Gas dealers, welding suppliers and laboratories move full cylinders singly, from store floor to lorry bed or loading dock. Two people usually lift them by hand, and backs and feet get hurt. They need a cylinder lift stacker: a hand-pushed truck that one person can load at floor level, wheel across a yard, park, and use to raise the cylinder to bed height. The load must stay where it is when the operator lets go.

The truck lives in unheated stores and wet yards, on worn concrete, with no power supply nearby. It passes through ordinary doors and between racks, and travels to customers in a van.

We expect to sell about 1,000 a year. The maker is a general metalwork firm. It can cut, form, machine, weld and finish steel and aluminium, and has the usual trade suppliers for castings, mouldings, forgings, hydraulics, electric drives, lifting gear, wheels, springs and fasteners.

| Need | Target or limit |
|---|---|
| Load | One cylinder of up to 120 kg; no permanent set at 1.5 times the rated load |
| Cylinder size | 200 to 300 mm diameter, 1,300 to 1,650 mm tall, secured at two heights |
| Loading level | 10 mm or less above the floor |
| Raised level | At least 950 mm |
| Raising | Hand effort 100 N or less; floor to 950 mm within 60 s |
| Width / length | 650 mm / 850 mm at most |
| Height, lowered | 1,650 mm at most |
| Own mass | 85 kg at most |
| Parking | Holds when laden on a 1 in 30 slope, also over a 4 mm hollow |
| Travel | Crosses 15 mm thresholds |
| Works cost | €500 at most |

# The design

## What the load does

I rate the truck at 136 kg (1,335 N), which leaves room above 120 kg for caps and fittings. The carriage adds about 25 kg, so the lifting pull is about 1,580 N.

Distances run forward from the mast's rear face. The worst load is a 300 mm cylinder, whose centre stands 357 mm forward. For the cradle I assume a 0.3 g stop: 0.3 × 1,335 = 400 N.

## Keeping 136 kg from tipping the truck

| Choice | Option | Result |
|---|---|---|
| Base | Counterweight behind the mast | With wheels under the mast, (1,335 × 0.357 + 245 × 0.171) / 0.25 = 2,070 N, or about 211 kg; the limit is 85 kg for the whole truck |
| | **Legs beside the platform** | Load centre is 129 mm behind the front axle |
| Lift | Hand screw, 4 mm lead | 950 / 4 = 238 turns; too slow |
| | Hydraulic ram and pump | Works, but ram, pump and tank strain the €500 |
| | **Hand winch and rope** | 21 turns to 950 mm |
| Guidance | Plastic sliding pads | Four contacts of 1.16 kN at friction 0.2 add 0.93 kN to the pull |
| | **Rollers in channels** | Little drag |

The platform comes down between the legs, so its 6.35 mm floor can lie on the ground. A ground bevel leaves a 2.5 mm lip for the cylinder's rim. One fixed mast gives the lift within the height limit, so a telescopic mast isn't needed.

## Winch, rope and pulley

The bought winch has a load brake, a 4.42:1 gear, a 31.5 mm drum radius and a 205 mm crank. The effort is 1,580 × 31.5 / (4.42 × 205) = 55 N before losses. One turn lifts 2π × 31.5 / 4.42 = 45 mm. The grip passes 66 mm below the push handle, so knuckles clear it.

The drum's axle runs fore and aft and the pulley's runs across. As the rope winds along the drum it therefore moves in the pulley's own plane and isn't dragged against the groove's side. The beam sits 4 mm above the pulley, less than the 5 mm rope, so a slack rope stays in.

Someone will crank hard against the top stops. A 200 N push gives 200 × 205 × 4.42 / 31.5 = 5.75 kN, or about 5.2 kN if a tenth is lost in the gears. This case sizes the top beam: 5.2 kN × 191 mm / 2,930 mm³ = 340 MPa with its ends taken as hinged. Welded ends lower that, but S235 would depend on their stiffness, so the beam, uprights and winch shelf are S355. At the beam's thickness it yields at 345 MPa; without gear losses the sum gives 375 MPa, so the welded ends must be worked out before release.

## Carriage in its tracks

The rollers are 185 mm apart in height. With levers taken from the rope's pin, 57 mm forward, the overhang presses each with (1,335 × 300 + 245 × 114) / 185 / 2 = 1.16 kN. The 40.5 mm rollers run in 41.8 mm tracks, which leaves 1.3 mm of play before coating. Nylon buttons in the axle ends guide the carriage sideways, with 1.1 mm a side.

With the platform on the floor, the lower rollers' centres are only 8 mm above the open track ends. Over a dip or a dock edge they could drop out. A bolted stop catches the rope lugs just as the platform reaches floor level. It goes on after the carriage has been slid in from below.

## Holding different cylinders

Three posts carry two half-round bands, 399 and 1,039 mm above the platform's floor, with a chain at each. The bands seat cylinders up to 247 mm. Larger ones rest on the band ends and are chained there. The chain reaches 25 × 26 + 40 = 690 mm; a 300 mm cylinder needs about 635 mm. Any link drops over an open hook, so one chain fits all sizes. Hooks, chains and posts have yet to be worked out for the 400 N stop.

## Parking on worn concrete

Brakes on swivel castors mean two pedals to tread. Instead, a bought toggle clamp, its lever pivoted 653 mm up, pushes one rubber foot to the floor. A rigid foot would lose its grip over a hollow, so a 19 N/mm spring sits in the linkage. It presses with 390 N on a flat floor and 314 N over a 4 mm hollow. The slope needs 210 kg × 9.81 / 30 = 69 N, a friction coefficient of 0.22. Released, the foot clears the floor by 22 mm.

## Materials and processes at 1,000 a year

Dies and a special mast section don't pay at this number. I use stock sections, a few plate thicknesses and bought mechanisms.

| Pieces | Material | Process and what it asks |
|---|---|---|
| Uprights, top beam | S355 | Sawn stock; uprights drilled |
| Winch shelf | S355 | Laser cut, drilled |
| Legs, braces | S235 | Sawn, then milled; round window corners |
| Cross plate, lugs, gussets, struts | S235 | Laser cut from flat plate |
| Platform, deck, tie, brake bracket, carriage stop | S235 | Laser cut and folded; holes clear of bends |
| Roller bars, pads, posts, brake guide | S235 | Sawn; guide drilled, bars reamed 12 mm, seats masked from powder |
| Handle, bands, chain loops and hooks | S235 | Bent tube, flat bar or rod; straight ends |
| Rollers, pulley, pulley and rope pins | C45 | Turned, zinc plated |
| Roller axles | 42CrMo4 | Turned from hexagon bar, zinc plated |
| Brake bar and stem | 11SMnPb30 | Turned from stock diameters, stem slotted by milling, zinc plated |
| Brake spring | Spring steel | Coiled, blackened |

Frame and carriage are MIG welded and powder coated against the wet. The rollers will wear the coat off the tracks, which then need grease. Bought in: winch, rope, toggle clamp, castors, load wheels, rubber foot, chains, bushes, glides, plugs and fasteners.

## Order of assembly

1. Weld and coat the frame and carriage; weld the posts before the gussets hide them.
2. Fit the load wheels and castors.
3. Fit axles, rollers and glides to the carriage, then pin on the rope eye.
4. Slide the carriage into the tracks from below; bolt on the lower stop and the two top stop bolts.
5. Fit the pulley and winch, and reeve the rope.
6. Fit the clamp, stem, spring, bar, cross pin and foot.
7. Plug the tubes, hang the chains and test with an overload.

## Check against the brief

| Target | Verdict |
|---|---|
| 120 kg | To be tested with a 300 mm cylinder, which stands furthest forward; the sums use 136 kg there |
| 1.5 times load | To be tested; the beam sum gives 147 MPa |
| 200 to 300 mm cylinders | Met, but only those up to 247 mm sit inside the bands |
| 1,300 to 1,650 mm tall | Met: both bands are below 1,060 mm |
| Loading level (10 mm) | Met: 6.35 mm |
| Raised level (950 mm) | Met: 961 mm |
| Effort | To be tested: 55 N before losses in gears, brake and rope |
| 60 s | To be tested; 21 turns at 30 a minute take 42 s |
| Load stays when let go | To be tested, also wet and in frost: the winch's brake must hold 1,580 N |
| Width (650 mm) | Met: 573 mm with castors swung outward |
| Length (850 mm) | Met: 756 mm, load wheels to crank grip; 770 mm once the winch is moved back |
| Height, lowered (1,650 mm) | Met: 1,473 mm |
| Own mass (85 kg) | To be weighed; estimate 74 kg |
| Van | Lies down in 1,473 × 756 × 573 mm; the buyer must say whether a van ramp or tail lift is at hand for its mass |
| Parking | To be tested on wet concrete |
| 15 mm thresholds | Missed when laden: with 1.3 kN on the front wheels, a start from rest takes 1,300 × 40.6 / 47.5 = 1.1 kN of push, so a ramp is needed. A loose one must come with the truck: 150 mm long, it cuts the push to 1,300 × 15 / 150 = 130 N. As each newton at the high handle shifts 2 N from the castors to the front wheels, that becomes 130 / (1 − 2 × 0.1) = 163 N, plus rolling drag; without the ramp, the castors lift at (210 × 9.81 − 1,300) / 2 = 380 N and the truck tips forward. Will the buyer accept laying it at each threshold? Clearance is enough with the platform raised: the foot is at 22 mm |
| €500 | Not costed: quotes and shop hours must be added up before release; served by the bought winch and clamp, stock sections and no dies |

Weak spots; the first two need tests before release, the others stay open too:

- The pulley matches the drum's 63 mm between rope centres, so it bends the rope at 63 / 5 = 12.6 rope diameters. One of 45 mm would keep both falls closer to the mast, but at only 9 diameters. The rope is still a wearing part and needs inspection, as a break drops the cylinder. Its life on the pulley has to be tested, and so has its winding: the rear fall meets the drum's foremost turn at 34 mm in 386 mm, or 5°. The usual limit is 4°, so the winch must go 14 mm further back, on a deeper shelf, which gives 3°.
- The top stops end the lift at 961 mm, as each millimetre more raises the load's centre; 120 mm higher, they would allow 131 mm more than asked. The truck should travel only with the load low, and a tilt test with the load raised has to show that the truck stays upright.
- The spring takes nearly all the brake's squeeze, and the rubber only about 1 mm. As it wears, washers of the lost thickness must go between the foot and the brake bar.
- The castors swing 2.5 mm clear of the cross plate. If one touches on the first truck, the deck's holes must move back.
- A kerb blow on one load wheel strains the uprights near the shelf struts. This is to be tried on the first truck; if they stay bent, they need longer struts.

## No ramp yet

The model that follows has no ramp, and its winch still stands 14 mm too far forward. The ramp and the buyer's answer on it hold up the truck's release, and so do the winch's move, the costing, the strength sums still open and the tests of the rope and of the raised load.

design.py (build123d, millimetres) builds the pieces and their assembly, and ends with product, the parts list, where each made piece names the folder of its shop programs. Part 1 of 2:

FILE: design.py
"""Gas cylinder lift truck, 136 kg: a brake winch raises a cradle in a welded mast. The operator stands at -y."""
from math import acos, asin, atan, cos, degrees, pi, radians, sin, sqrt, tan

from build123d import *


THIN, THICK = 4.76, 6.35  # plate thicknesses
THIN_R, THICK_R = 5, 10  # their inside bend radii
TUBE_D, TUBE_WALL = 25.4, 2  # handle and posts
M6_HOLE, M8_HOLE = 6.6, 9
PLATE_R, CHAMFER = 3, 1  # plate corners; ends of turned pieces
WASHER_T, HEAVY_WASHER = 1.6, 4  # M8: ISO 7089, DIN 7349

# Mast: its rear face is y = 0
HEIGHT, MAST_X = 1473, 207
CHANNEL_W, CHANNEL_H, CHANNEL_WALL = 50.8, 25.4, 4.5
TRACK_Y = CHANNEL_W / 2
STOP_X, STOP_Z, STOP_L, STOP_THREAD = 193, 1212, 65, 22  # ISO 4014 M8: the rollers meet its plain shank
BEAM_W, BEAM_H, BEAM_L = 41.275, 20.637, 2 * (MAST_X - CHANNEL_WALL)  # 1 5/8 x 13/16 in bar
HANDLE_Z, HANDLE_FRONT, HANDLE_REAR, HANDLE_R = 1307, 32, -135, 65
HANDLE_X = MAST_X + TUBE_D / 2
SHELF_Z, SHELF_T, SHELF_FRONT, SHELF_REAR, SHELF_TONGUE, SHELF_EAR, SHELF_BOW = 962, 9.525, 43, -45, 134, 20, 30
STRUT_L, STRUT_TOP, STRUT_FOOT, STRUT_X, STRUT_LEAN = 85, 28, 9, 148, 40
TIE_Z, TIE_H, TIE_FLAT, TIE_END, TIE_ANGLE = 444, 78, 95, 112, 13
TIE_Y = -TIE_END * sin(radians(TIE_ANGLE))  # inner face of its middle
BRACE_D, BRACE_L, BRACE_Y, BRACE_LEAN, BRACE_CAP = 19.05, 710, -127, 10, 40

# Base
BASE_Z = 40  # ground clearance
LEG_L, LEG_W, LEG_H, LEG_WALL, LEG_R = 533, 50.8, 101.6, 4, 6  # tube
LEG_X = MAST_X + LEG_W / 2
CROSS_T, NOTCH_W, NOTCH_H = 7.94, 56, 12  # the plate across the legs' rear ends, notched for the brake's foot
REST_W, REST_L, REST_H, REST_PITCH, REST_BOLT_Z = 100, 63, 52, 60, 118  # the carriage's lower stop
WINDOW_L, WINDOW_W, WINDOW_R = 118, 38, 8  # for the load wheel
WHEEL_D, WHEEL_W, WHEEL_Y, WHEEL_HOLE = 125, 32, 486, 10.5
WHEEL_TUBE, WHEEL_BOLT, WHEEL_THREAD = 41.3, 65, 26  # 1 5/8 in spanner tube, 1.5 short of the leg's inside, on an ISO 4014 M10
CASTOR_X, CASTOR_Y, CASTOR_H, CASTOR_TRAIL, CASTOR_D, CASTOR_W = 197, -100, 143, 36, 102, 51  # 4 x 2 in, 5 5/8 in high
CASTOR_PLATE, CASTOR_PITCH, CASTOR_T = (114, 102), (84, 73), 4
CASTOR_SLOT = Vector(92, 67) / 2, Vector(76, 76) / 2  # 4 x 4 1/2 in top plate: 3 5/8 x 2 5/8 slotted to 3 x 3
CASTOR_TURNS = {-1: -35, 1: -128}  # the way each wheel trails
DECK_Z, DECK_W, DECK_L, SKIRT_W, SKIRT_H, SINK_D = CASTOR_H + THICK, 524, 161, 262, 109, 17.9
DECK_HOLES = [(s * CASTOR_X + i * CASTOR_PITCH[0] / 2, CASTOR_Y + j * CASTOR_PITCH[1] / 2) for s in (-1, 1) for i in (-1, 1) for j in (-1, 1)]

# Pulley and rope
ROPE_D = 5
PULLEY_D, PULLEY_W, PULLEY_ROOT, PULLEY_BORE = 70, 15, 58, 14
GROOVE_R, GROOVE_FLARE, GROOVE_LIP = 2.7, 22.5, 1  # rope groove to DIN 15061: it opens 45 degrees
GROOVE_APEX = PULLEY_ROOT / 2 + GROOVE_R - GROOVE_R / sin(radians(GROOVE_FLARE))
GROOVE_W = (PULLEY_D - 2 * GROOVE_APEX) * tan(radians(GROOVE_FLARE))
PULLEY_Z = HEIGHT - BEAM_H - (ROPE_D - 1) - PULLEY_D / 2  # the beam keeps a slack rope in the groove
PULLEY_R = (PULLEY_ROOT + ROPE_D) / 2  # to the rope's middle
LUG_W, LUG_DROP, LUG_GAP, LUG_HOLE = 38, 16, 16, 12.5
LUG_X = LUG_GAP / 2 + THICK
JOURNAL_D = 11.96  # f7 once plated, in bushes of bore 12
BUSH_PRESS, PIN_PLAY = 0.04, 1  # the bushes' oversize in their H7 seats; end play of pins in welded lugs
PIN_L, PIN_HEAD, PIN_K, PIN_WASHER, SPLIT_D = 44, 18, 4, 2.5, 3.2
SPLIT_AT = 2 * LUG_X + PIN_WASHER + SPLIT_D / 2 + PIN_PLAY
ROPE_Y, ROPE_UP, ROPE_LUG_R, ROPE_GAP, ROPE_HOLE, EYE_L, THIMBLE_D = 57, 98, 11, 9, 10.5, 60, 13
ROPE_PIN_D, ROPE_PIN_L, ROPE_PIN_HEAD, ROPE_PIN_K = 10, 26, 15, 3
REST_Z = ROPE_UP - ROPE_LUG_R - THICK  # the lower stop's underside
CLIP_D, CLIP_SLOT, CLIP_AT = 8, 1.1, ROPE_GAP + 2 * THIN + PIN_PLAY  # groove for DIN 6799 8

# Carriage: the heights of its rollers and of the rope's pin count from the platform's underside
LIFT = 263
PLATFORM_W, BACK_Y, LIP_Y, BACK_H, CORNER_R = 330, 70, 532, 180, 20
LIP_LAND, LIP_ANGLE = 2.5, 10
GUSSET_L = 350
BAR_X, BAR_W, BAR_T, BAR_L, BAR_HOLE, BAR_SINK = 174, 63.5, 19.05, 250, 12, 13
PAD_W, PAD_T = 50.8, 9.525
ROLLER_D, ROLLER_W, ROLLER_BORE, ROLLER_END_PLAY = 40.5, 20, 16, 0.4
TRACK_SHIFT = (CHANNEL_W - ROLLER_D) / 2 - CHANNEL_WALL  # lower rollers run on the rear flanges, upper ones on the front flanges
ROLLERS = [(TRACK_Y - TRACK_SHIFT, 48), (TRACK_Y + TRACK_SHIFT, 233)]
AXLE_HEX, AXLE_K, AXLE_SEAT, AXLE_SHANK, AXLE_THREAD = 17.462, 3, 18, 35, 14.5  # it keeps its full diameter through the roller bar
AXLE_END = AXLE_K + ROLLER_W + ROLLER_END_PLAY
GLIDE_D, GLIDE_T, GLIDE_HOLE, GLIDE_STEM = 20, 4, 6, 8  # side guides on the channels' webs; their height is chosen to leave 1 a side
RISE = STOP_Z - 8 / 2 - ROLLER_D / 2 - ROLLERS[1][1] - LIFT  # until the rollers meet the stop bolts
POST_X, POST_L, CRADLE_Y, CRADLE_PITCH = 141, 1052, 262, 640
POST_TOP = LIFT + THICK + POST_L
BAND_W, BAND_T, BAND_END, BAND_R = 25.4, 4.76, 10, POST_X - TUBE_D / 2
ROD_D, ROD_R, LOOP_TOP, LOOP_TAIL, LOOP_TILT, LOOP_DOWN = 5, 7.5, 31, 14, 19, 26
LOOP_OUT = LOOP_TOP * cos(radians(LOOP_TILT)) + ROD_D / 2 * sin(radians(LOOP_TILT))
LOOP_SIDE = (LOOP_OUT - ROD_D / 2) / sin(radians(LOOP_TILT))
PRONG_LEG, PRONG_L, PRONG_R, PRONG_LEAN, PRONG_DOWN = 20, 25, 9.5, 10, 48  # open hook: any link drops over it, to draw the chain tight
LINK_D, LINK_P, LINK_W, LINKS, SPARE_LINKS = 3, 26, 12, 25, 5  # DIN 5685 C; all of them reach round a 305 cylinder
HOOK_D, HOOK_P, HOOK_WIDE, HOOK_NARROW = 5, 40, 10, 6.5  # DIN 5299 C 50 x 5
CHAIN_TURN = 20  # loops and hooks point outward, clear of a large cylinder
PRONG_AT = Vector(0, TUBE_D / 2 + ROD_D / 2 + PRONG_R, -PRONG_DOWN).rotate(Axis.Z, -CHAIN_TURN)  # the middle of its bend, from the post's top
CHAIN_FROM = Vector(-POST_X - 12, PRONG_AT.Y, -LOOP_DOWN - 39)  # where the snap hook hangs in the loop
CHAIN_TO = PRONG_AT + (POST_X + 1, 0, ROD_D / 2 - PRONG_R)

# Winch: x across, y above the shelf, z from its front face toward the operator
WINCH_W, WINCH_T = 86, 3
MODULE, GEAR_TEETH, PINION_TEETH, GEAR_SHIFT, GEAR_Z, GEAR_W = 2.25, 53, 12, 0.35, 67, 10
WINCH_RATIO, MESH_ANGLE = GEAR_TEETH / PINION_TEETH, 15
DRUM, SPACER, DRUM_R, FLANGE_R, COVER_R = Vector(34, 65.5), (-61, 74), 31.5, 53, 65
SHAFT = DRUM - Vector(MODULE * (GEAR_TEETH + PINION_TEETH) / 2, 0).rotate(Axis.Z, MESH_ANGLE)
CRANK_R, CRANK_TILT, CRANK_Z, CRANK_JOG, GRIP_L = 205, 16.5, 118, 24, 100
WINCH_BOLTS = [(-62, SHELF_FRONT - WINCH_W / 2 + 24), (-62, SHELF_FRONT - WINCH_W / 2 - 24), (50, SHELF_FRONT - WINCH_W / 2)]
PER_DEGREE = DRUM_R * pi / 180  # lift for a degree of the drum

# Parking brake
GUIDE_W, GUIDE_L, GUIDE_HOLE = 28.575, 50, 16.5
BRAKE_X, BRAKE_Y = 100, GUIDE_W / 2
BRACKET_X, BRACKET_Z, BRACKET_R, FLANGE_W, FLANGE_H = 70, 663, 28, 58, 94
CLAMP_Z, CLAMP_AXIS, CLAMP_T, CLAMP_PITCH, CLAMP_MID = 653, 28, 4, (30, 50), -36
BRACKET_Y = BRAKE_Y + CLAMP_AXIS  # the clamp's seat
BRACKET_W, BRACKET_H = BRACKET_Y - THIN_R - TIE_Y, BRACKET_Z - TIE_Z
CLAMP_HOLES = (BRAKE_X - BRACKET_X, CLAMP_Z + CLAMP_MID - BRACKET_Z)  # their middle
TOGGLE_R, TOGGLE_LINK, TOGGLE_LEAD, TOGGLE_OFFSET, PLUNGER_L = 16, 32, 43, 8, 70
BRAKE_OFF, BRAKE_ON = -107, 60  # it locks at both ends, 4 and 3 degrees past its dead centres
TOGGLE_STOP = Vector(14, 0).rotate(Axis.Z, 180 + BRAKE_OFF - degrees(asin(9.5 / 14)))  # a rivet that the lever meets at off, and its tail at on
FOOT_D, FOOT_SOLE, FOOT_H, FOOT_STUD = 40, 33.6, 20, 23
FOOT_TAP, FOOT_DRILL = FOOT_STUD + 3, FOOT_STUD + 8
BRAKE_D, BRAKE_L, BRAKE_BORE, BRAKE_DEEP, NUT_H = 15.875, 440, 9.7, 54, 6.8
STEM_D, STEM_L, STEM_IN, STEM_STUD, STEM_THREAD = 9.525, 108, 34, 28, 25.5  # the bar slides on it against a spring
CROSS_PIN, CROSS_PIN_UP, SLOT_W, FOOT_TRAVEL = 3, 10, 3.6, 16  # the lever takes 11 of the travel on a flat floor
SPRING_WIRE, SPRING_D, SPRING_COILS, SPRING_FREE = 3, 17, 16, 88  # 19 N/mm: 180 N as fitted, 390 N with the brake on


def toggle_pin(lever):
    """The pin between lever and link, from the lever's pivot (forward, up)."""
    return -TOGGLE_R * cos(radians(TOGGLE_LEAD + lever)), -TOGGLE_R * sin(radians(TOGGLE_LEAD + lever))


def plunger_drop(lever):
    """How far the plunger's pin lies under the lever's pivot."""
    out, up = toggle_pin(lever)
    return sqrt(TOGGLE_LINK**2 - (TOGGLE_OFFSET - out) ** 2) - up


PLUNGER_END, BRAKE_TOP = CLAMP_Z - plunger_drop(0) - PLUNGER_L, FOOT_H + BRAKE_L
SPRING_L = PLUNGER_END - NUT_H - WASHER_T - BRAKE_TOP
UP, DOWN = (Align.CENTER, Align.CENTER, Align.MIN), (Align.CENTER, Align.CENTER, Align.MAX)


def near(shape, *points):
    """The corners of a sketch that lie nearest to the points."""
    return [shape.vertices().sort_by_distance(p)[0] for p in points]


# ---- Frame

def make_upright():
    with BuildPart() as upright:
        with BuildSketch():
            Rectangle(CHANNEL_W, CHANNEL_H, align=(Align.CENTER, Align.MIN))
            with Locations((0, CHANNEL_WALL)):
                Rectangle(CHANNEL_W - 2 * CHANNEL_WALL, CHANNEL_H, align=(Align.CENTER, Align.MIN), mode=Mode.SUBTRACT)
        extrude(amount=HEIGHT - BASE_Z)
        with Locations(Plane.YZ), Locations((MAST_X - STOP_X, STOP_Z - BASE_Z)):
            Hole(M8_HOLE / 2)
    return upright.part


def make_top_beam():
    with BuildPart() as beam:
        Box(BEAM_L, BEAM_W, BEAM_H)
    return beam.part


def make_pulley_lug():
    with BuildPart() as lug:
        with BuildSketch():
            with BuildLine():
                top, side = HEIGHT - BEAM_H - PULLEY_Z, LUG_W / 2 - LUG_DROP
                Polyline((-LUG_W / 2, side), (-LUG_W / 2, top), (LUG_W / 2, top), (LUG_W / 2, side))
                ThreePointArc((LUG_W / 2, side), (0, -LUG_DROP), (-LUG_W / 2, side))
            make_face()
            Circle(LUG_HOLE / 2, mode=Mode.SUBTRACT)
        extrude(amount=THICK, dir=(0, 0, 1))
    return lug.part


def make_handle():
    with BuildPart() as handle:
        with BuildLine():
            FilletPolyline((-HANDLE_X, HANDLE_FRONT), (-HANDLE_X, HANDLE_REAR), (HANDLE_X, HANDLE_REAR), (HANDLE_X, HANDLE_FRONT), radius=HANDLE_R)
        with BuildSketch(Plane.XZ.offset(-HANDLE_FRONT)), Locations((-HANDLE_X, 0)):
            Circle(TUBE_D / 2)
            Circle(TUBE_D / 2 - TUBE_WALL, mode=Mode.SUBTRACT)
        sweep()
    return handle.part


def make_shelf():
    ear, bow = (MAST_X + SHELF_EAR, SHELF_REAR + SHELF_BOW), (SHELF_TONGUE, SHELF_REAR)
    with BuildPart() as shelf:
        with BuildSketch() as plan:  # notched for the roller bars; the ears wrap round the uprights
            Polygon((0, SHELF_REAR), bow, ear, (MAST_X + THICK, CHANNEL_W), (MAST_X, CHANNEL_W), (MAST_X, 0), (SHELF_TONGUE, 0), (SHELF_TONGUE, SHELF_FRONT), (0, SHELF_FRONT), align=None)
            fillet(near(plan, ear), 25)
            fillet(near(plan, bow), 150)
            fillet(near(plan, (SHELF_TONGUE, 0), (SHELF_TONGUE, SHELF_FRONT)), 4)
            mirror(about=Plane.YZ)
            with Locations(WINCH_BOLTS):
                Circle(M8_HOLE / 2, mode=Mode.SUBTRACT)
        extrude(amount=SHELF_T)
    return shelf.part


def make_shelf_strut():
    with BuildPart() as strut:
        with BuildSketch():
            Polygon((0, 0), (0, -STRUT_TOP), (STRUT_L, -STRUT_FOOT), (STRUT_L, 0), align=None)
        extrude(amount=THICK / 2, both=True)
    return strut.part


def make_tie():
    run, rise = TIE_END * cos(radians(TIE_ANGLE)), -TIE_Y
    with BuildPart() as tie:
        with BuildSketch():
            with BuildLine():
                FilletPolyline((-TIE_FLAT - run, rise), (-TIE_FLAT, 0), (TIE_FLAT, 0), (TIE_FLAT + run, rise), radius=THIN_R)
                offset(amount=THIN, side=Side.RIGHT)
            make_face()
        extrude(amount=TIE_H, dir=(0, 0, 1))
    return tie.part


def make_brace():
    with BuildPart() as brace:
        Cylinder(BRACE_D / 2, 3 * BRACE_L)
        deck = Plane.XY.rotated((BRACE_LEAN, 0, 0))
        split(bisect_by=deck)
        split(bisect_by=Plane(Location((0, 0, BRACE_L), (BRACE_CAP, 0, 0))), keep=Keep.BOTTOM)
        split(bisect_by=Plane(deck.y_dir * -BRACE_Y, z_dir=deck.y_dir), keep=Keep.BOTTOM)  # seat on the upright
    return brace.part


def make_leg():
    with BuildPart() as leg:
        with BuildSketch(Plane.XZ):
            RectangleRounded(LEG_W, LEG_H, LEG_R)
            offset(amount=-LEG_WALL, mode=Mode.SUBTRACT)
        extrude(amount=-LEG_L)
        with BuildSketch(Plane.XY.offset(-LEG_H / 2)), Locations((0, LEG_L)):
            RectangleRounded(WINDOW_W, 2 * WINDOW_L, WINDOW_R)
        extrude(amount=LEG_WALL, mode=Mode.SUBTRACT)
        with Locations(Plane.YZ), Locations((WHEEL_Y, WHEEL_D / 2 - BASE_Z - LEG_H / 2)):
            Hole(WHEEL_HOLE / 2)
    return leg.part


def make_cross_plate():
    with BuildPart() as plate:
        with BuildSketch():
            RectangleRounded(2 * (MAST_X + LEG_W), CASTOR_H - BASE_Z, PLATE_R, align=(Align.CENTER, Align.MIN))
            with Locations((BRAKE_X, 0)):
                RectangleRounded(NOTCH_W, 2 * NOTCH_H, 2 * PLATE_R, mode=Mode.SUBTRACT)
            with Locations((0, REST_BOLT_Z - BASE_Z)), GridLocations(REST_PITCH, 0, 2, 1):
                Circle(M8_HOLE / 2, mode=Mode.SUBTRACT)
        extrude(amount=CROSS_T)
    return plate.part


def make_carriage_stop():
    """The rope lugs land on it as the platform reaches the floor, so the rollers stay in their tracks."""
    with BuildPart() as stop:
        with BuildSketch(Plane.YZ) as side:
            Polygon((0, 0), (REST_L, 0), (REST_L, THICK), (THICK, THICK), (THICK, REST_H), (0, REST_H), align=None)
            fillet(near(side, (THICK, THICK)), THICK_R)
            fillet(near(side, (0, 0)), THICK_R + THICK)
        extrude(amount=REST_W / 2, both=True)
        with Locations(Plane.XZ), Locations((0, REST_BOLT_Z - REST_Z)), GridLocations(REST_PITCH, 0, 2, 1):
            Hole(M8_HOLE / 2)
    return stop.part


def make_deck():
    with BuildPart() as deck:
        with BuildSketch():
            RectangleRounded(DECK_W, DECK_L, PLATE_R, align=(Align.CENTER, Align.MAX))
        extrude(amount=-THICK)
        with BuildSketch(Plane.YZ), Locations((-DECK_L, -THICK - THICK_R)):  # the skirt, folded down
            Circle(THICK_R + THICK)
            Circle(THICK_R, mode=Mode.SUBTRACT)
            Rectangle(SKIRT_H, SKIRT_H, align=(Align.MAX, Align.MIN), mode=Mode.INTERSECT)
            with Locations((-THICK_R, 0)):
                Rectangle(THICK, SKIRT_H - THICK - THICK_R, align=Align.MAX)
        extrude(amount=SKIRT_W / 2, both=True)
        with Locations(DECK_HOLES):
            CounterSinkHole(M8_HOLE / 2, SINK_D / 2, counter_sink_angle=90)
    return deck.part


def make_brake_bracket():
    """Its origin is the top of the web's outer face, over the start of the bend."""
    with BuildPart() as bracket:
        with BuildSketch(Plane.YZ) as web:
            Rectangle(BRACKET_W, BRACKET_H, align=Align.MAX)
            fillet(near(web, (-BRACKET_W, 0)), BRACKET_R)
        extrude(amount=THIN)
        with BuildSketch(), Locations((THIN + THIN_R, 0)):  # the flange for the clamp
            Circle(THIN_R + THIN)
            Circle(THIN_R, mode=Mode.SUBTRACT)
            Rectangle(FLANGE_W, FLANGE_W, align=(Align.MAX, Align.MIN), mode=Mode.INTERSECT)
            with Locations((0, THIN_R)):
                Rectangle(FLANGE_W - THIN - THIN_R, THIN, align=Align.MIN)
        extrude(amount=-FLANGE_H)
        with Locations(Plane.XZ), Locations(CLAMP_HOLES), GridLocations(*CLAMP_PITCH, 2, 2):
            Cylinder(M6_HOLE / 2, 2 * (THIN_R + THIN), mode=Mode.SUBTRACT)
    return bracket.part


def make_brake_guide():
    with BuildPart() as guide:
        Box(GUIDE_W, GUIDE_W, GUIDE_L, align=DOWN)
        Hole(GUIDE_HOLE / 2)
    return guide.part


# ---- Carriage

def make_platform():
    long = LIP_Y - BACK_Y
    with BuildPart() as platform:
        with BuildSketch(Plane.YZ) as side:  # floor and back, folded from one plate
            Polygon((0, 0), (long, 0), (long, THICK), (THICK, THICK), (THICK, BACK_H), (0, BACK_H), align=None)
            fillet(near(side, (THICK, THICK)), THICK_R)
            fillet(near(side, (0, 0)), THICK_R + THICK)
        extrude(amount=PLATFORM_W / 2, both=True)
        fillet(platform.edges().filter_by(Axis.Z).group_by(Axis.Y)[-1], CORNER_R)
        with Locations(Location((0, long, LIP_LAND), (-LIP_ANGLE, 0, 0))):  # loading lip
            Box(PLATFORM_W, 100, THICK, align=UP, mode=Mode.SUBTRACT)
    return platform.part


def make_gusset():
    high = BACK_H - THICK
    with BuildPart() as gusset:
        with BuildSketch() as side:
            Polygon((0, 0), (GUSSET_L, 0), (GUSSET_L, 3), (0, high), align=None)
            fillet(near(side, (0, 0)), THICK_R + 1)
        extrude(amount=THIN)
    return gusset.part


def make_roller_bar():
    with BuildPart() as bar:
        Box(BAR_T, BAR_W, BAR_L, align=UP)
        with Locations(Plane.YZ), Locations([(y - BACK_Y + BAR_W / 2, up) for y, up in ROLLERS]):
            Hole(BAR_HOLE / 2)
        chamfer(bar.edges().filter_by(GeomType.CIRCLE), (BAR_SINK - BAR_HOLE) / 2)
    return bar.part


def make_back_pad():
    with BuildPart() as pad:
        Box(PAD_W, PAD_T, BACK_H, align=UP)
    return pad.part


def make_rope_lug():
    with BuildPart() as lug:
        with BuildSketch():
            Circle(ROPE_LUG_R)
            Rectangle(BACK_Y - ROPE_Y, 2 * ROPE_LUG_R, align=(Align.MIN, Align.CENTER))
            Circle(ROPE_HOLE / 2, mode=Mode.SUBTRACT)
        extrude(amount=THIN)
    return lug.part


def make_post():
    with BuildPart() as post:
        Cylinder(TUBE_D / 2, POST_L, align=UP)
        Hole(TUBE_D / 2 - TUBE_WALL)
    return post.part

def make_band():
    with BuildPart() as band:
        with BuildSketch():
            for r, mode in ((BAND_R, Mode.ADD), (BAND_R - BAND_T, Mode.SUBTRACT)):
                with Locations((0, BAND_END / 2)):
                    SlotCenterToCenter(BAND_END, 2 * r, rotation=90, mode=mode)
            split(bisect_by=Plane.XZ.offset(-BAND_END))
        extrude(amount=BAND_W / 2, both=True)
    return band.part


def make_chain_loop():
    with BuildPart() as loop:
        with BuildLine():
            tail = Vector(0, -LOOP_SIDE) + Vector(0, -LOOP_TAIL).rotate(Axis.Z, LOOP_TILT)  # lies along the post
            FilletPolyline((-LOOP_TOP, 0), (0, 0), (0, -LOOP_SIDE), tail, radius=ROD_R)
        with BuildSketch(Plane.YZ.offset(-LOOP_TOP)):
            Circle(ROD_D / 2)
        sweep()
    return loop.part

def make_chain_hook():
    with BuildPart() as hook:
        with BuildLine():
            Line((-PRONG_R, PRONG_LEG), (-PRONG_R, 0))  # lies along the post
            bend = CenterArc((0, 0), PRONG_R, 180, 180 + PRONG_LEAN)
            PolarLine(bend @ 1, PRONG_L, 90 + PRONG_LEAN)  # leans back, so that a pull keeps the link on
        with BuildSketch(Plane.XZ.offset(-PRONG_LEG)), Locations((-PRONG_R, 0)):
            Circle(ROD_D / 2)
        sweep()
    return hook.part


# ---- Turned pieces

def make_roller():
    with BuildPart() as roller:
        Cylinder(ROLLER_D / 2, ROLLER_W, align=UP)
        chamfer(roller.edges().filter_by(GeomType.CIRCLE), CHAMFER)
        Hole(ROLLER_BORE / 2)
    return roller.part


def make_roller_axle():
    """Its origin is where the collar bears on the roller bar."""
    with BuildPart() as axle:
        Cylinder(8 / 2, AXLE_SHANK, align=DOWN)  # M8 at its end
        Cylinder(JOURNAL_D / 2, AXLE_SEAT, align=DOWN)
        Cylinder(JOURNAL_D / 2, AXLE_END, align=UP)
        chamfer([axle.edges().sort_by(Axis.Z)[end] for end in (0, -1)], CHAMFER)
        with BuildSketch():  # collar, for a spanner
            RegularPolygon(AXLE_HEX / 2, 6, major_radius=False)
        extrude(amount=AXLE_K)
        with Locations((0, 0, AXLE_END)):
            Hole(GLIDE_HOLE / 2, GLIDE_STEM + 1)
    return axle.part


def make_pulley():
    with BuildPart() as pulley:
        Cylinder(PULLEY_D / 2, PULLEY_W)
        chamfer(pulley.edges().filter_by(GeomType.CIRCLE), CHAMFER)
        with BuildSketch(Plane.XZ) as groove:
            Polygon((GROOVE_APEX, 0), (PULLEY_D / 2, -GROOVE_W / 2), (PULLEY_D / 2, GROOVE_W / 2), align=None)
            fillet(near(groove, (GROOVE_APEX, 0)), GROOVE_R)
        revolve(axis=Axis.Z, mode=Mode.SUBTRACT)
        fillet(pulley.edges().filter_by(GeomType.CIRCLE).group_by(SortBy.RADIUS)[-1].sort_by(Axis.Z)[1:3], GROOVE_LIP)
        Hole(PULLEY_BORE / 2)
    return pulley.part


def make_pulley_pin():
    with BuildPart() as pin:
        Cylinder(JOURNAL_D / 2, PIN_L, align=DOWN)
        Cylinder(PIN_HEAD / 2, PIN_K, align=UP)
        chamfer(pin.edges().sort_by(Axis.Z)[0], CHAMFER)
        with Locations(Plane.XZ), Locations((0, -SPLIT_AT)):
            Hole(SPLIT_D / 2)
    return pin.part


def make_rope_pin():
    with BuildPart() as pin:
        Cylinder(ROPE_PIN_D / 2, ROPE_PIN_L, align=DOWN)
        Cylinder(ROPE_PIN_HEAD / 2, ROPE_PIN_K, align=UP)
        chamfer(pin.edges().sort_by(Axis.Z)[0], CHAMFER)
        with BuildSketch(Plane.XZ), Locations((CLIP_D / 2, -CLIP_AT)):
            Rectangle(1, CLIP_SLOT, align=(Align.MIN, Align.MAX))
        revolve(axis=Axis.Z, mode=Mode.SUBTRACT)
    return pin.part


def make_brake_bar():
    with BuildPart() as bar:
        Cylinder(BRAKE_D / 2, BRAKE_L, align=UP)
        with Locations((0, 0, BRAKE_L)):
            Hole(BRAKE_BORE / 2, BRAKE_DEEP)
        with Locations(Plane.XZ), Locations((0, BRAKE_L - STEM_IN + CROSS_PIN_UP)):
            Hole(CROSS_PIN / 2)
        with Locations(Rot(X=180)):  # M8 for the foot
            Hole(8 / 2, FOOT_TAP)
            Hole(6.8 / 2, FOOT_DRILL)
    return bar.part


def make_brake_stem():
    with BuildPart() as stem:
        Cylinder(STEM_D / 2, STEM_L, align=UP)
        Cylinder(8 / 2, STEM_L + STEM_STUD, align=UP)  # M8, into the clamp's plunger
        chamfer([stem.edges().sort_by(Axis.Z)[end] for end in (0, -1)], CHAMFER)
        with BuildSketch(Plane.XZ), Locations((0, CROSS_PIN_UP + FOOT_TRAVEL / 2)):
            SlotOverall(FOOT_TRAVEL + CROSS_PIN, SLOT_W, rotation=90)
        extrude(amount=STEM_D, both=True, mode=Mode.SUBTRACT)
    return stem.part


def make_brake_spring():
    return make_sleeve(SPRING_D - 2 * SPRING_WIRE, SPRING_D, SPRING_L)


# ---- Bought: hand winch with a load brake; ratchet, pawl and friction discs lie inside

def gear_outline(teeth, shift):
    """Involute teeth of 20 degrees, the first on +x."""
    pitch_r, base_r = MODULE * teeth / 2, MODULE * teeth / 2 * cos(radians(20))
    root, tip = pitch_r + MODULE * (shift - 1.25), pitch_r + MODULE * (shift + 1)
    flank = []
    for r in (max(root, base_r), (max(root, base_r) + tip) / 2, tip):
        a = acos(base_r / r)
        flank.append(Vector(r, 0).rotate(Axis.Z, degrees((0.47 * pi + 2 * shift * tan(radians(20))) / teeth + tan(radians(20)) - radians(20) - tan(a) + a)))
    with BuildSketch(mode=Mode.PRIVATE) as tooth:
        with BuildLine():
            ThreePointArc(*flank)
            Polyline(flank[0], (root - 1, flank[0].Y), (root - 1, 0), (flank[2].X, 0), flank[2])
        make_face()
        mirror(about=Plane.XZ)
    with BuildSketch(mode=Mode.PRIVATE) as outline:
        Circle(root)
        with PolarLocations(0, teeth):
            add(tooth.sketch)
    return outline.sketch


def make_winch_frame():
    with BuildPart() as frame:
        with BuildSketch() as side:
            Polygon((-76, 0), (62, 0), (62, 84), (-76, 84), align=None)
            fillet(side.vertices().group_by(Axis.Y)[-1], 14)
            with Locations(DRUM, SPACER):
                Circle(5, mode=Mode.SUBTRACT)
            with Locations(SHAFT):
                Circle(10, mode=Mode.SUBTRACT)
        extrude(amount=WINCH_W)
        fillet(frame.edges().filter_by(Axis.X).group_by(Axis.Y)[0], 2 * WINCH_T)
        with BuildSketch(Plane.ZY), Locations((WINCH_W / 2, WINCH_T)):
            RectangleRounded(WINCH_W - 2 * WINCH_T, 100, WINCH_T, align=(Align.CENTER, Align.MIN))
        extrude(amount=100, both=True, mode=Mode.SUBTRACT)
        with Locations(Plane.XZ), Locations([(x, SHELF_FRONT - y) for x, y in WINCH_BOLTS]):
            Hole(M8_HOLE / 2)
    return frame.part


def make_winch_fittings():
    """Spacer rod, drum axle, front bush and the cover's screws."""
    with BuildPart() as fittings:
        with Locations(SPACER, DRUM):
            Cylinder(5, WINCH_W, align=UP)
        with Locations(SHAFT):
            Cylinder(10, 9, align=UP)
            Cylinder(7.55, 9, align=UP, mode=Mode.SUBTRACT)
        with Locations((-60, 71, WINCH_W + 20), (6, 25, WINCH_W + 20)):
            Cone(3.5, 2.5, 2.5, align=UP)
            with PolarLocations(0, 2, angular_range=180), Locations((0, 0, 2.5)):
                Box(3.5, 0.8, 2, mode=Mode.SUBTRACT)
    return fittings.part


def make_winch_cover():
    with BuildPart() as cover:
        with Locations(DRUM + (0, 0, 63)):  # hood over the gear
            Cylinder(COVER_R, WINCH_W + 2 - 63, align=UP)
            fillet(cover.edges().sort_by(Axis.Z)[-1], 3)
            Cylinder(COVER_R - 2, WINCH_W - 63, align=UP, mode=Mode.SUBTRACT)
        with BuildSketch(Plane.XY.offset(WINCH_W)), Locations(DRUM):
            Circle(COVER_R - 3)
            with Locations(Location((0, 38), 12)):
                Rectangle(3 * COVER_R, COVER_R, align=(Align.CENTER, Align.MIN), mode=Mode.SUBTRACT)
        extrude(amount=5)
        split(bisect_by=Plane.XZ.offset(-40), keep=Keep.BOTTOM)
        with Locations((-14, 3, WINCH_W)):  # case over the brake
            Box(116, 82, 20, align=(Align.CENTER, Align.MIN, Align.MIN))
        fillet(cover.edges().filter_by(Axis.Z).filter_by(lambda e: e.bounding_box().max.Z > WINCH_W + 19), 14)
        chamfer(cover.faces().sort_by(Axis.Z)[-1].edges(), 2)
        with Locations(SHAFT):
            Cylinder(19, WINCH_W, align=UP, mode=Mode.SUBTRACT)  # room for the pinion
            Hole(7.55)
        add(make_winch_frame(), mode=Mode.SUBTRACT)
    return cover.part


def make_winch_drum():
    with BuildPart() as drum:
        with BuildSketch(Plane.XZ):
            Polygon((5.1, 3.3), (9, 3.3), (9, 11), (42, 11), (47, 7), (FLANGE_R, 7), (FLANGE_R, 9), (48, 9), (43, 13), (DRUM_R, 13), (DRUM_R, 58),
                    (FLANGE_R, 58), (FLANGE_R, 61), (40, 61), (40, GEAR_Z), (9, GEAR_Z), (9, 82.7), (5.1, 82.7), align=None)
            with Locations((DRUM_R, 35.5)), GridLocations(0, ROPE_D, 1, 9):
                Circle(ROPE_D / 2 - 0.1)
        revolve(axis=Axis.Z)
        with BuildSketch(Plane.XY.offset(GEAR_Z)):
            add(gear_outline(GEAR_TEETH, -GEAR_SHIFT), rotation=MESH_ANGLE)
            Circle(9, mode=Mode.SUBTRACT)
        extrude(amount=GEAR_W)
    return drum.part


def make_winch_crank():
    rear = CRANK_Z + CRANK_JOG
    with BuildPart() as crank:
        with BuildSketch(Plane.XZ):  # the arm, with its joggle
            with BuildLine():
                FilletPolyline((-80, CRANK_Z), (20, CRANK_Z), (48, rear), (CRANK_R + 20, rear), radius=12)
                offset(amount=7, side=Side.LEFT)
            make_face()
        extrude(amount=15, both=True)
        with BuildSketch(), Locations((CRANK_R / 2 - 29, 0)):
            SlotCenterToCenter(CRANK_R + 58, 29)
        extrude(amount=2 * rear, mode=Mode.INTERSECT)
        Cylinder(7.5, CRANK_Z, align=UP)
        with BuildSketch(Plane.XY.offset(GEAR_Z)):
            add(gear_outline(PINION_TEETH, GEAR_SHIFT), rotation=MESH_ANGLE - CRANK_TILT)
        extrude(amount=GEAR_W)
        with Locations((0, 0, CRANK_Z)):
            Cylinder(19, 11.5, align=DOWN)  # brake hub
            Cylinder(12, 10, align=UP)
            with Locations((-58, 0)):  # pull knob that locks the arm on the hub
                Cylinder(4, 32, align=UP)
                with Locations((0, 0, 30)):
                    Cylinder(10, 8, align=UP)
                with Locations((0, 0, 38)):
                    Cone(2, 5, 1.5, align=DOWN, mode=Mode.SUBTRACT)
        with BuildSketch(Plane.XY.offset(CRANK_Z)), Locations((0, 0), (-58, 0)):
            RegularPolygon(8, 6)
        extrude(amount=15)
        with Locations((CRANK_R, 0, rear)):
            Cylinder(7, GRIP_L + 8.5, align=UP)
    return crank.part


def make_winch_grip():
    with BuildPart() as grip:
        with BuildSketch(Plane.XZ) as half:
            with BuildLine():
                Polyline((12.5, 0), (7, 0), (7, GRIP_L), (12.5, GRIP_L))
                ThreePointArc((12.5, GRIP_L), (15, GRIP_L / 2), (12.5, 0))
            make_face()
            fillet(half.vertices().group_by(Axis.X)[-1], 2)
        revolve(axis=Axis.Z)
    return grip.part


def make_rope_eye():
    middle = (0, (THIMBLE_D - ROPE_PIN_D) / 2)  # it pulls up against the pin from below
    with BuildPart() as eye:
        with BuildLine():
            turn = CenterArc(middle, THIMBLE_D / 2 + ROPE_D / 2 + 0.1, 170, 200)
            Line(turn @ 1, (2.6, EYE_L - 20))
            leg = Line((-2.6, EYE_L - 20), turn @ 0)
        with BuildSketch(Plane(leg @ 0, z_dir=leg % 0)):
            Circle(ROPE_D / 2)
        sweep()
        with BuildSketch(Plane.XZ.offset(-EYE_L)):  # swaged sleeve
            SlotOverall(15, 9)
        extrude(amount=22)
        with Locations(middle):  # thimble
            Cylinder(THIMBLE_D / 2 + ROPE_D / 2, 7)
            Hole(THIMBLE_D / 2)
    return eye.part


# ---- Bought: push-pull toggle clamp, about the lever's pivot: x toward its base, y up

def make_clamp_base():
    seat = TOGGLE_OFFSET + CLAMP_AXIS
    with BuildPart() as base:
        with Locations((seat, CLAMP_MID)):
            Box(CLAMP_T, 88, 40, align=(Align.MAX, Align.CENTER, Align.CENTER))
            with Locations(Plane.ZY), GridLocations(*CLAMP_PITCH, 2, 2):
                Hole(M6_HOLE / 2)
        with BuildSketch():  # cheeks
            SlotCenterPoint((seat / 2, 0), (0, 0), 14)
            split(bisect_by=Plane.YZ.offset(seat), keep=Keep.BOTTOM)
            with Locations(TOGGLE_STOP):
                Circle(5)
        extrude(amount=6, both=True)
        Box(2 * (seat - CLAMP_T), 30, 5.2, mode=Mode.SUBTRACT)
        with Locations((0, 0), TOGGLE_STOP):  # rivets
            Cylinder(3, 15)
        with Locations(Location((TOGGLE_OFFSET, -71), (90, 0, 0))):  # barrel, on a rib
            Box(CLAMP_AXIS, 5, 18, align=(Align.MIN, Align.CENTER, Align.CENTER))
            Cylinder(10, 18)
            Cylinder(6.05, 18, mode=Mode.SUBTRACT)
    return base.part


def make_clamp_lever():
    with BuildPart() as lever:
        with BuildSketch():
            Circle(8)
            SlotCenterPoint(TOGGLE_STOP.rotate(Axis.Z, -BRAKE_ON - 30) / 2, (0, 0), 8)  # tail
            with Locations((-20, 0)):
                Circle(10)
            with Locations(toggle_pin(0)):
                Circle(7)
            Rectangle(115, 13, align=(Align.MAX, Align.CENTER))
            with Locations((0, 0), toggle_pin(0)):
                Circle(3.02, mode=Mode.SUBTRACT)
        extrude(amount=2.5, both=True)
        with Locations((-17, 3), (-25, 1)):  # rivets
            Cylinder(2.5, 7)
    return lever.part


def make_clamp_grip():
    with BuildPart() as grip:
        with Locations((-93, 0)):
            Box(64, 18, 10)
        fillet(grip.edges(), 4)
        add(make_clamp_lever(), mode=Mode.SUBTRACT)
    return grip.part


def make_clamp_link():
    top, foot = Vector(toggle_pin(0)), Vector(TOGGLE_OFFSET, -plunger_drop(0))
    with BuildPart() as link:
        with BuildSketch(Plane.XY.offset(2.6)):
            with BuildLine(mode=Mode.PRIVATE):  # bowed, to pass round the pivot at off
                bow = SagittaArc(top, foot, -12.5)
            SlotArc(bow, 8)
        extrude(amount=2.5, dir=(0, 0, 1))
        mirror(about=Plane.XY)
        with Locations(top, foot):
            Cylinder(3, 13)
    return link.part


def make_clamp_plunger():
    with BuildPart() as plunger:
        with Locations(Location((0, -PLUNGER_L), (-90, 0, 0))):
            Cylinder(6, PLUNGER_L - 7, align=UP)
            Cylinder(8 / 2, 25, align=UP, mode=Mode.SUBTRACT)  # M8
        with BuildSketch():
            SlotCenterPoint((0, -5), (0, 0), 10)
            Circle(3.02, mode=Mode.SUBTRACT)
        extrude(amount=2.5, both=True)
    return plunger.part


def make_foot():
    with BuildPart() as foot:
        Cone(FOOT_SOLE / 2, FOOT_D / 2, FOOT_H, align=DOWN)
        fillet(foot.edges().sort_by(Axis.Z)[0], 2.4)
        Cylinder(FOOT_D / 2 - 1, 2, align=DOWN, mode=Mode.SUBTRACT)
    return foot.part


def make_foot_stud():
    with BuildPart() as stud:
        Cylinder(FOOT_D / 2 - 1, 2, align=DOWN)
        Cylinder(8 / 2, FOOT_STUD, align=UP)
    return stud.part


# ---- Bought: wheels and castors

def make_wheel(d, width, hub, bore):
    with BuildPart() as wheel:
        Cylinder(d / 2, width)
        fillet(wheel.edges().filter_by(GeomType.CIRCLE), 5)
        with Locations((0, 0, width / 2), (0, 0, -width / 2)):
            Cylinder(d / 2 - 12, 3, mode=Mode.SUBTRACT)
            Cylinder(d / 2 - 17, width / 2, mode=Mode.SUBTRACT)
        Cylinder(17, hub)
        Hole(bore / 2 + 0.05)
    return wheel.part


def make_castor_plate():
    with BuildPart() as plate:
        with BuildSketch():
            RectangleRounded(*CASTOR_PLATE, 8)
            SlotCenterPoint((CASTOR_SLOT[0] + CASTOR_SLOT[1]) / 2, CASTOR_SLOT[0], 10.3, mode=Mode.SUBTRACT)
            mirror(about=Plane.YZ, mode=Mode.INTERSECT)
            mirror(about=Plane.XZ, mode=Mode.INTERSECT)
        extrude(amount=-CASTOR_T)
        Cylinder(34, 9, align=DOWN)  # upper ball race
        Cylinder(7, 20, align=DOWN)  # king pin
        with Locations((0, 0, -18.1)):
            Cylinder(11, 4, align=DOWN)
    return plate.part


def make_castor_fork():
    axle, inside = (CASTOR_TRAIL, CASTOR_D / 2 - CASTOR_H), CASTOR_W + 6
    with BuildPart() as fork:
        with BuildSketch(Plane.XZ) as side:
            Polygon((-32, -14), (-30, -34), (axle[0] - 22, axle[1] - 16), (axle[0] + 24, axle[1] - 16), (28, -14), align=None)
            fillet(side.vertices().group_by(Axis.Y)[0], 15)
        extrude(amount=inside / 2 + CASTOR_T, both=True)
        with Locations((0, 0, -14 - CASTOR_T)):
            Box(CASTOR_D * 2, inside, CASTOR_H, align=DOWN, mode=Mode.SUBTRACT)
        with Locations((0, 0, -9.05)):
            Cylinder(36, 5, align=DOWN)  # lower ball race
        Hole(7.05)
        with Locations(Plane.XZ), Locations(axle):  # axle bolt and nut
            Cylinder(6, inside + 2 * CASTOR_T + 26)
        for s in (-1, 1):
            with BuildSketch(Plane.XZ.offset(s * (inside / 2 + CASTOR_T))), Locations(axle):
                RegularPolygon(10, 6)
            extrude(amount=s * 8)
    return fork.part


# ---- Bought: chain with a snap hook at one end; its gate is drawn shut

def make_ring(wire, pitch, r0, r1):
    """A link whose inside reaches from x = 0 to pitch; its ends have the radii r0 and r1."""
    a, b = r0 - wire / 2, pitch + wire / 2 - r1
    lean = degrees(atan((r0 - r1) / sqrt((b - a) ** 2 - (r0 - r1) ** 2)))
    with BuildPart() as ring:
        with BuildLine():
            first, second = CenterArc((a, 0), r0, 90 - lean, 180 + 2 * lean), CenterArc((b, 0), r1, lean - 90, 180 - 2 * lean)
            Line(first @ 1, second @ 0)
            Line(second @ 1, first @ 0)
        with BuildSketch(Plane(first @ 0, z_dir=first % 0)):
            Circle(wire / 2)
        sweep()
    return ring.part.solid()


def make_chain():
    """It hangs from the loop, at the origin, to the hook; the spare links hang on from the hooked one."""
    reach, pitch, slung = CHAIN_TO - CHAIN_FROM, LINK_P - 0.4, LINKS - SPARE_LINKS
    steps = [HOOK_P - 0.2, *[pitch] * slung]
    pull, lowest = 4, slung / 2
    for _ in range(200):  # let it settle
        slopes = [atan((i - lowest) / pull) for i in range(len(steps))]
        pull += (reach.X - sum(s * cos(a) for s, a in zip(steps, slopes))) / 100
        lowest -= (reach.Z - sum(s * sin(a) for s, a in zip(steps, slopes))) / 100
    places = [Vector()]
    for step, slope in zip(steps[:-1], slopes):
        places.append(places[-1] + Vector(cos(slope), 0, sin(slope)) * step)
    places += [places[-1] + (LINK_D, 0, LINK_D - n * pitch) for n in range(SPARE_LINKS)]
    slopes += [-pi / 2] * SPARE_LINKS
    link_r = (LINK_W - LINK_D) / 2
    rings = [make_ring(HOOK_D, HOOK_P, HOOK_WIDE, HOOK_NARROW), *[make_ring(LINK_D, LINK_P, link_r, link_r)] * LINKS]
    return Part([Pos(at) * Rot(Y=-degrees(slope)) * Rot(X=90 * (1 - i % 2)) * Pos(X=-0.2) * ring for i, (ring, at, slope) in enumerate(zip(rings, places, slopes))])


# ---- Bought: standard parts

def make_sleeve(bore, outside, length):
    with BuildPart() as sleeve:
        Cylinder(outside / 2, length, align=UP)
        Hole(bore / 2)
    return sleeve.part


def make_bolt(d, length, flats, head):
    with BuildPart() as bolt:
        with BuildSketch():
            RegularPolygon(flats / 2, 6, major_radius=False)
        extrude(amount=head)
        Cylinder(d / 2, length, align=DOWN)
    return bolt.part


def make_nut(d, flats, high, collar=0):
    with BuildPart() as nut:
        with BuildSketch():
            RegularPolygon(flats / 2, 6, major_radius=False)
        extrude(amount=high)
        Cylinder(0.45 * flats, high + collar, align=UP)
        Hole(d / 2)
    return nut.part


def make_castor_screw():
    with BuildPart() as screw:
        Cone(8 / 2, SINK_D / 2, (SINK_D - 8) / 2, align=DOWN)
        Cylinder(8 / 2, 25, align=DOWN)
        with BuildSketch():
            RegularPolygon(5 / 2, 6, major_radius=False)
        extrude(amount=-3, mode=Mode.SUBTRACT)
    return screw.part


def make_clamp_screw():
    with BuildPart() as screw:
        Cylinder(10 / 2, 6, align=UP)
        Cylinder(6 / 2, 18, align=DOWN)
        with BuildSketch(Plane.XY.offset(6)):
            RegularPolygon(5 / 2, 6, major_radius=False)
        extrude(amount=-3.3, mode=Mode.SUBTRACT)
    return screw.part


def make_clip():
    with BuildPart() as clip:
        with BuildSketch():
            Circle(CLIP_D)
            Circle(CLIP_D / 2, mode=Mode.SUBTRACT)
            Rectangle(CLIP_D, 0.8 * CLIP_D, align=(Align.MIN, Align.CENTER), mode=Mode.SUBTRACT)
        extrude(amount=1)
    return clip.part


def make_tube_plug():
    with BuildPart() as plug:  # closes the posts and the handle
        Cylinder(TUBE_D / 2, 1.5, align=UP)
        Cylinder(TUBE_D / 2 - TUBE_WALL - 2, 12, align=DOWN)
        with Locations([(0, 0, -z) for z in (3, 7, 11)]):  # ribs
            Cylinder(TUBE_D / 2 - TUBE_WALL + 0.3, 1)
        Cylinder(TUBE_D / 2 - TUBE_WALL - 3.5, 12, align=DOWN, mode=Mode.SUBTRACT)
    return plug.part


def make_glide():
    with BuildPart() as glide:
        Cylinder(GLIDE_D / 2, GLIDE_T, align=UP)
        chamfer(glide.edges().sort_by(Axis.Z)[-1], CHAMFER)
        Cylinder(GLIDE_HOLE / 2 + 0.1, GLIDE_STEM, align=DOWN)
    return glide.part


def make_spring_pin():
    with BuildPart() as pin:
        Cylinder(CROSS_PIN / 2, 16)
        Hole(CROSS_PIN / 2 - 0.6)
        Box(0.36, CROSS_PIN, 16, align=(Align.CENTER, Align.MIN, Align.CENTER), mode=Mode.SUBTRACT)
    return pin.part


def make_split_pin():
    with BuildPart() as pin:
        Cylinder(1.4, 15)
        with Locations(Location((0, 0, 9), (90, 0, 0))):
            Torus(2.1, 0.7)
        with Locations((0, 0, -6.6)), Locations(Rot(Y=120), Rot(Y=-120)):  # its legs, bent apart
            Cylinder(0.7, 7, align=UP)
    return pin.part


if __name__ == "__main__":
    SIDES = (-1, 1)

    def outward(side, x, y, z):
        """A place on that side, with its z axis pointing outward."""
        return Location((side * x, y, z), (0, side * 90, 0))

    def lengthwise(x, y, z):
        """A place whose x axis points forward and y axis up."""
        return Pos(x, y, z) * Plane.YZ.location

    REAR, FRONT, FLIP = Rot(X=90), Rot(X=-90), Rot(X=180)  # the way a z axis points
    winch = Pos(0, SHELF_FRONT, SHELF_Z) * REAR
    crank = winch * Pos(SHAFT) * Rot(Z=CRANK_TILT)
    clamp, brake = lengthwise(BRAKE_X, BRAKE_Y - TOGGLE_OFFSET, CLAMP_Z), Pos(BRAKE_X, BRAKE_Y)
    clamp_screws = [Pos(BRAKE_X, BRACKET_Y, CLAMP_Z + CLAMP_MID) * REAR * p for p in GridLocations(*CLAMP_PITCH, 2, 2)]
    axles = [outward(s, BAR_X, y, LIFT + up) for s in SIDES for y, up in ROLLERS]

    wheels = [outward(s, LEG_X, WHEEL_Y, WHEEL_D / 2) for s in SIDES]
    forks = [Pos(s * CASTOR_X, CASTOR_Y, CASTOR_H) * Rot(Z=CASTOR_TURNS[s]) for s in SIDES]
    castor_wheels = [fork * Pos(CASTOR_TRAIL, 0, CASTOR_D / 2 - CASTOR_H) * REAR for fork in forks]
    winch_bolts = [Pos(x, y, SHELF_Z + (WINCH_T - SHELF_T) / 2) * Rot(X=turn) for (x, y), turn in zip(WINCH_BOLTS, (0, 0, 180))]  # the one under the drum from below
    pulley, pulley_pin = outward(1, 0, TRACK_Y, PULLEY_Z), outward(1, LUG_X, TRACK_Y, PULLEY_Z)
    rope_pin = outward(1, CLIP_AT / 2, ROPE_Y, LIFT + ROPE_UP)
    posts = [Pos(0, CRADLE_Y, LIFT + THICK) * p for p in PolarLocations(POST_X, 3, 180, 180, endpoint=True)]
    tube_ends = [p * Pos(Z=POST_L) for p in posts] + [Pos(s * HANDLE_X, HANDLE_FRONT, HANDLE_Z) * FRONT for s in SIDES]
    levels = [Pos(0, CRADLE_Y, POST_TOP - down) for down in (0, CRADLE_PITCH)]
    strut_z = SHELF_Z - SHELF_T - THICK / 2 * sin(radians(STRUT_LEAN))
    heavy_washer, lock_nut = make_sleeve(8.4, 21, HEAVY_WASHER), make_nut(8, 13, NUT_H, 2.4)

    assembly = Compound(children=[
        *[Pos(s * MAST_X, TRACK_Y, BASE_Z) * Rot(Z=s * 90) * make_upright() for s in SIDES],  # Upright
        Pos(0, TRACK_Y, HEIGHT - BEAM_H / 2) * make_top_beam(),  # Top beam
        *[lengthwise(x, TRACK_Y, PULLEY_Z) * make_pulley_lug() for x in (-LUG_X, LUG_GAP / 2)],  # Pulley lug
        Pos(Z=HANDLE_Z) * make_handle(),  # Handle
        Pos(Z=SHELF_Z - SHELF_T) * make_shelf(),  # Shelf
        *[Pos(s * STRUT_X, 0, strut_z) * Rot(Y=90 - s * STRUT_LEAN) * make_shelf_strut() for s in SIDES],  # Shelf strut
        Pos(0, TIE_Y, TIE_Z) * make_tie(),  # Tie
        *[Pos(s * CASTOR_X, BRACE_Y, DECK_Z) * Rot(X=-BRACE_LEAN) * make_brace() for s in SIDES],  # Brace
        *[Pos(s * LEG_X, 0, BASE_Z + LEG_H / 2) * make_leg() for s in SIDES],  # Leg
        Pos(Z=BASE_Z) * REAR * make_cross_plate(),  # Cross plate
        Pos(Z=REST_Z) * make_carriage_stop(),  # Carriage stop
        *[Pos(s * REST_PITCH / 2, THICK, REST_BOLT_Z) * FRONT * make_bolt(8, 30, 13, 5.3) for s in SIDES],  # Carriage stop bolt
        *[Pos(s * REST_PITCH / 2, -CROSS_T, REST_BOLT_Z) * REAR * lock_nut for s in SIDES],  # Carriage stop nut
        Pos(Z=DECK_Z) * make_deck(),  # Deck
        Pos(BRACKET_X, BRACKET_Y - THIN_R, BRACKET_Z) * make_brake_bracket(),  # Brake bracket
        Pos(BRAKE_X, BRAKE_Y, DECK_Z) * make_brake_guide(),  # Brake guide
        Pos(0, BACK_Y, LIFT) * make_platform(),  # Platform
        *[lengthwise(x, BACK_Y + THICK, LIFT + THICK) * make_gusset() for x in (-PLATFORM_W / 2, PLATFORM_W / 2 - THIN)],  # Gusset
        *[Pos(s * (BAR_X - BAR_T / 2), BACK_Y - BAR_W / 2, LIFT) * make_roller_bar() for s in SIDES],  # Roller bar
        *[Pos(s * (BAR_X - BAR_T - PAD_W / 2), BACK_Y - PAD_T / 2, LIFT) * make_back_pad() for s in SIDES],  # Back pad
        *[lengthwise(x, ROPE_Y, LIFT + ROPE_UP) * make_rope_lug() for x in (-ROPE_GAP / 2 - THIN, ROPE_GAP / 2)],  # Rope lug
        *[p * make_post() for p in posts],  # Post
        *[p * make_tube_plug() for p in tube_ends],  # Tube plug
        *[p * Pos(Z=-BAND_W / 2) * make_band() for p in levels],  # Band
        *[p * Pos(X=-POST_X) * Rot(Z=CHAIN_TURN) * lengthwise(0, TUBE_D / 2 + LOOP_OUT, -LOOP_DOWN) * Rot(Z=-LOOP_TILT) * make_chain_loop() for p in levels],  # Chain loop
        *[p * Pos(PRONG_AT + (POST_X, 0)) * Rot(Z=-CHAIN_TURN) * lengthwise(0, 0, 0) * make_chain_hook() for p in levels],  # Chain hook
        *[p * Pos(CHAIN_FROM) * make_chain() for p in levels],  # Chain
        *[p * make_roller_axle() for p in axles],  # Roller axle
        *[p * Pos(Z=AXLE_K + ROLLER_END_PLAY / 2) * make_roller() for p in axles],  # Roller
        *[p * Pos(Z=AXLE_K + ROLLER_END_PLAY / 2) * make_sleeve(12, ROLLER_BORE + BUSH_PRESS, ROLLER_W) for p in axles],  # Roller bush
        *[p * Pos(Z=AXLE_END) * make_glide() for p in axles],  # Side glide
        *[p * FLIP * Pos(Z=BAR_T) * heavy_washer for p in axles],  # Axle washer
        *[p * FLIP * Pos(Z=BAR_T + HEAVY_WASHER) * lock_nut for p in axles],  # Axle nut
        *[Pos(s * STOP_X, 0, STOP_Z) * REAR * make_bolt(8, STOP_L, 13, 5.3) for s in SIDES],  # Stop bolt
        *[Pos(s * STOP_X, CHANNEL_W, STOP_Z) * FRONT * lock_nut for s in SIDES],  # Stop nut
        pulley * make_pulley(),  # Pulley
        pulley * Pos(Z=-PULLEY_W / 2) * make_sleeve(12, PULLEY_BORE + BUSH_PRESS, PULLEY_W),  # Pulley bush
        pulley_pin * Rot(Z=90) * make_pulley_pin(),  # Pulley pin
        outward(-1, LUG_X, TRACK_Y, PULLEY_Z) * make_sleeve(13, 24, PIN_WASHER),  # Pulley washer
        Pos(LUG_X - SPLIT_AT, TRACK_Y, PULLEY_Z) * Rot(Z=90) * make_split_pin(),  # Split pin
        rope_pin * make_rope_pin(),  # Rope pin
        rope_pin * Pos(Z=-CLIP_AT - CLIP_SLOT + 0.05) * make_clip(),  # Rope clip
        lengthwise(0, ROPE_Y, LIFT + ROPE_UP) * make_rope_eye(),  # Rope eye
        winch * make_winch_frame(),  # Winch frame
        winch * make_winch_fittings(),  # Winch fittings
        winch * make_winch_cover(),  # Winch cover
        winch * Pos(DRUM) * make_winch_drum(),  # Winch drum
        crank * make_winch_crank(),  # Winch crank
        crank * Pos(CRANK_R, 0, CRANK_Z + CRANK_JOG + 8) * make_winch_grip(),  # Winch grip
        *[p * Pos(Z=(WINCH_T + SHELF_T) / 2) * make_bolt(8, 25, 13, 5.3) for p in winch_bolts],  # Winch bolt
        *[p * FLIP * Pos(Z=(WINCH_T + SHELF_T) / 2) * lock_nut for p in winch_bolts],  # Winch nut
        clamp * make_clamp_base(),  # Clamp base
        clamp * make_clamp_lever(),  # Clamp lever
        clamp * make_clamp_grip(),  # Clamp grip
        clamp * make_clamp_link(),  # Clamp link
        clamp * Pos(TOGGLE_OFFSET, -plunger_drop(0)) * make_clamp_plunger(),  # Clamp plunger
        *[p * Pos(Z=CLAMP_T) * make_clamp_screw() for p in clamp_screws],  # Clamp screw
        *[p * FLIP * Pos(Z=THIN) * make_nut(6, 10, 5.2, 1.8) for p in clamp_screws],  # Clamp nut
        brake * Pos(Z=PLUNGER_END) * FLIP * make_nut(8, 13, NUT_H),  # Jam nut
        brake * Pos(Z=BRAKE_TOP - STEM_IN) * make_brake_stem(),  # Brake stem
        brake * Pos(Z=BRAKE_TOP + SPRING_L) * make_sleeve(8.4, 16, WASHER_T),  # Brake washer
        brake * Pos(Z=BRAKE_TOP) * make_brake_spring(),  # Brake spring
        brake * Pos(Z=FOOT_H) * make_brake_bar(),  # Brake bar
        brake * Pos(Z=BRAKE_TOP - STEM_IN + CROSS_PIN_UP) * REAR * make_spring_pin(),  # Brake pin
        brake * Pos(Z=FOOT_H) * make_foot(),  # Brake foot
        brake * Pos(Z=FOOT_H) * make_foot_stud(),  # Brake foot stud
        *[p * make_wheel(WHEEL_D, WHEEL_W, WHEEL_W + 2, 15) for p in wheels],  # Load wheel
        *[p * Pos(Z=-WHEEL_TUBE / 2) * make_sleeve(10.1, 15, WHEEL_TUBE) for p in wheels],  # Wheel bearings
        *[p * FLIP * Pos(Z=LEG_W / 2) * make_bolt(10, WHEEL_BOLT, 16, 6.4) for p in wheels],  # Wheel bolt
        *[p * Pos(Z=LEG_W / 2) * make_nut(10, 16, 8.4, 3) for p in wheels],  # Wheel nut
        *[Pos(s * CASTOR_X, CASTOR_Y, CASTOR_H) * make_castor_plate() for s in SIDES],  # Castor plate
        *[p * make_castor_fork() for p in forks],  # Castor fork
        *[p * make_wheel(CASTOR_D, CASTOR_W, CASTOR_W + 5.6, 12) for p in castor_wheels],  # Castor wheel
        *[Pos(x, y, DECK_Z) * make_castor_screw() for x, y in DECK_HOLES],  # Castor screw
        *[Pos(x, y, CASTOR_H - CASTOR_T) * FLIP * heavy_washer for x, y in DECK_HOLES],  # Castor washer

        *[Pos(x, y, CASTOR_H - CASTOR_T - HEAVY_WASHER) * FLIP * lock_nut for x, y in DECK_HOLES],  # Castor nut
    ])
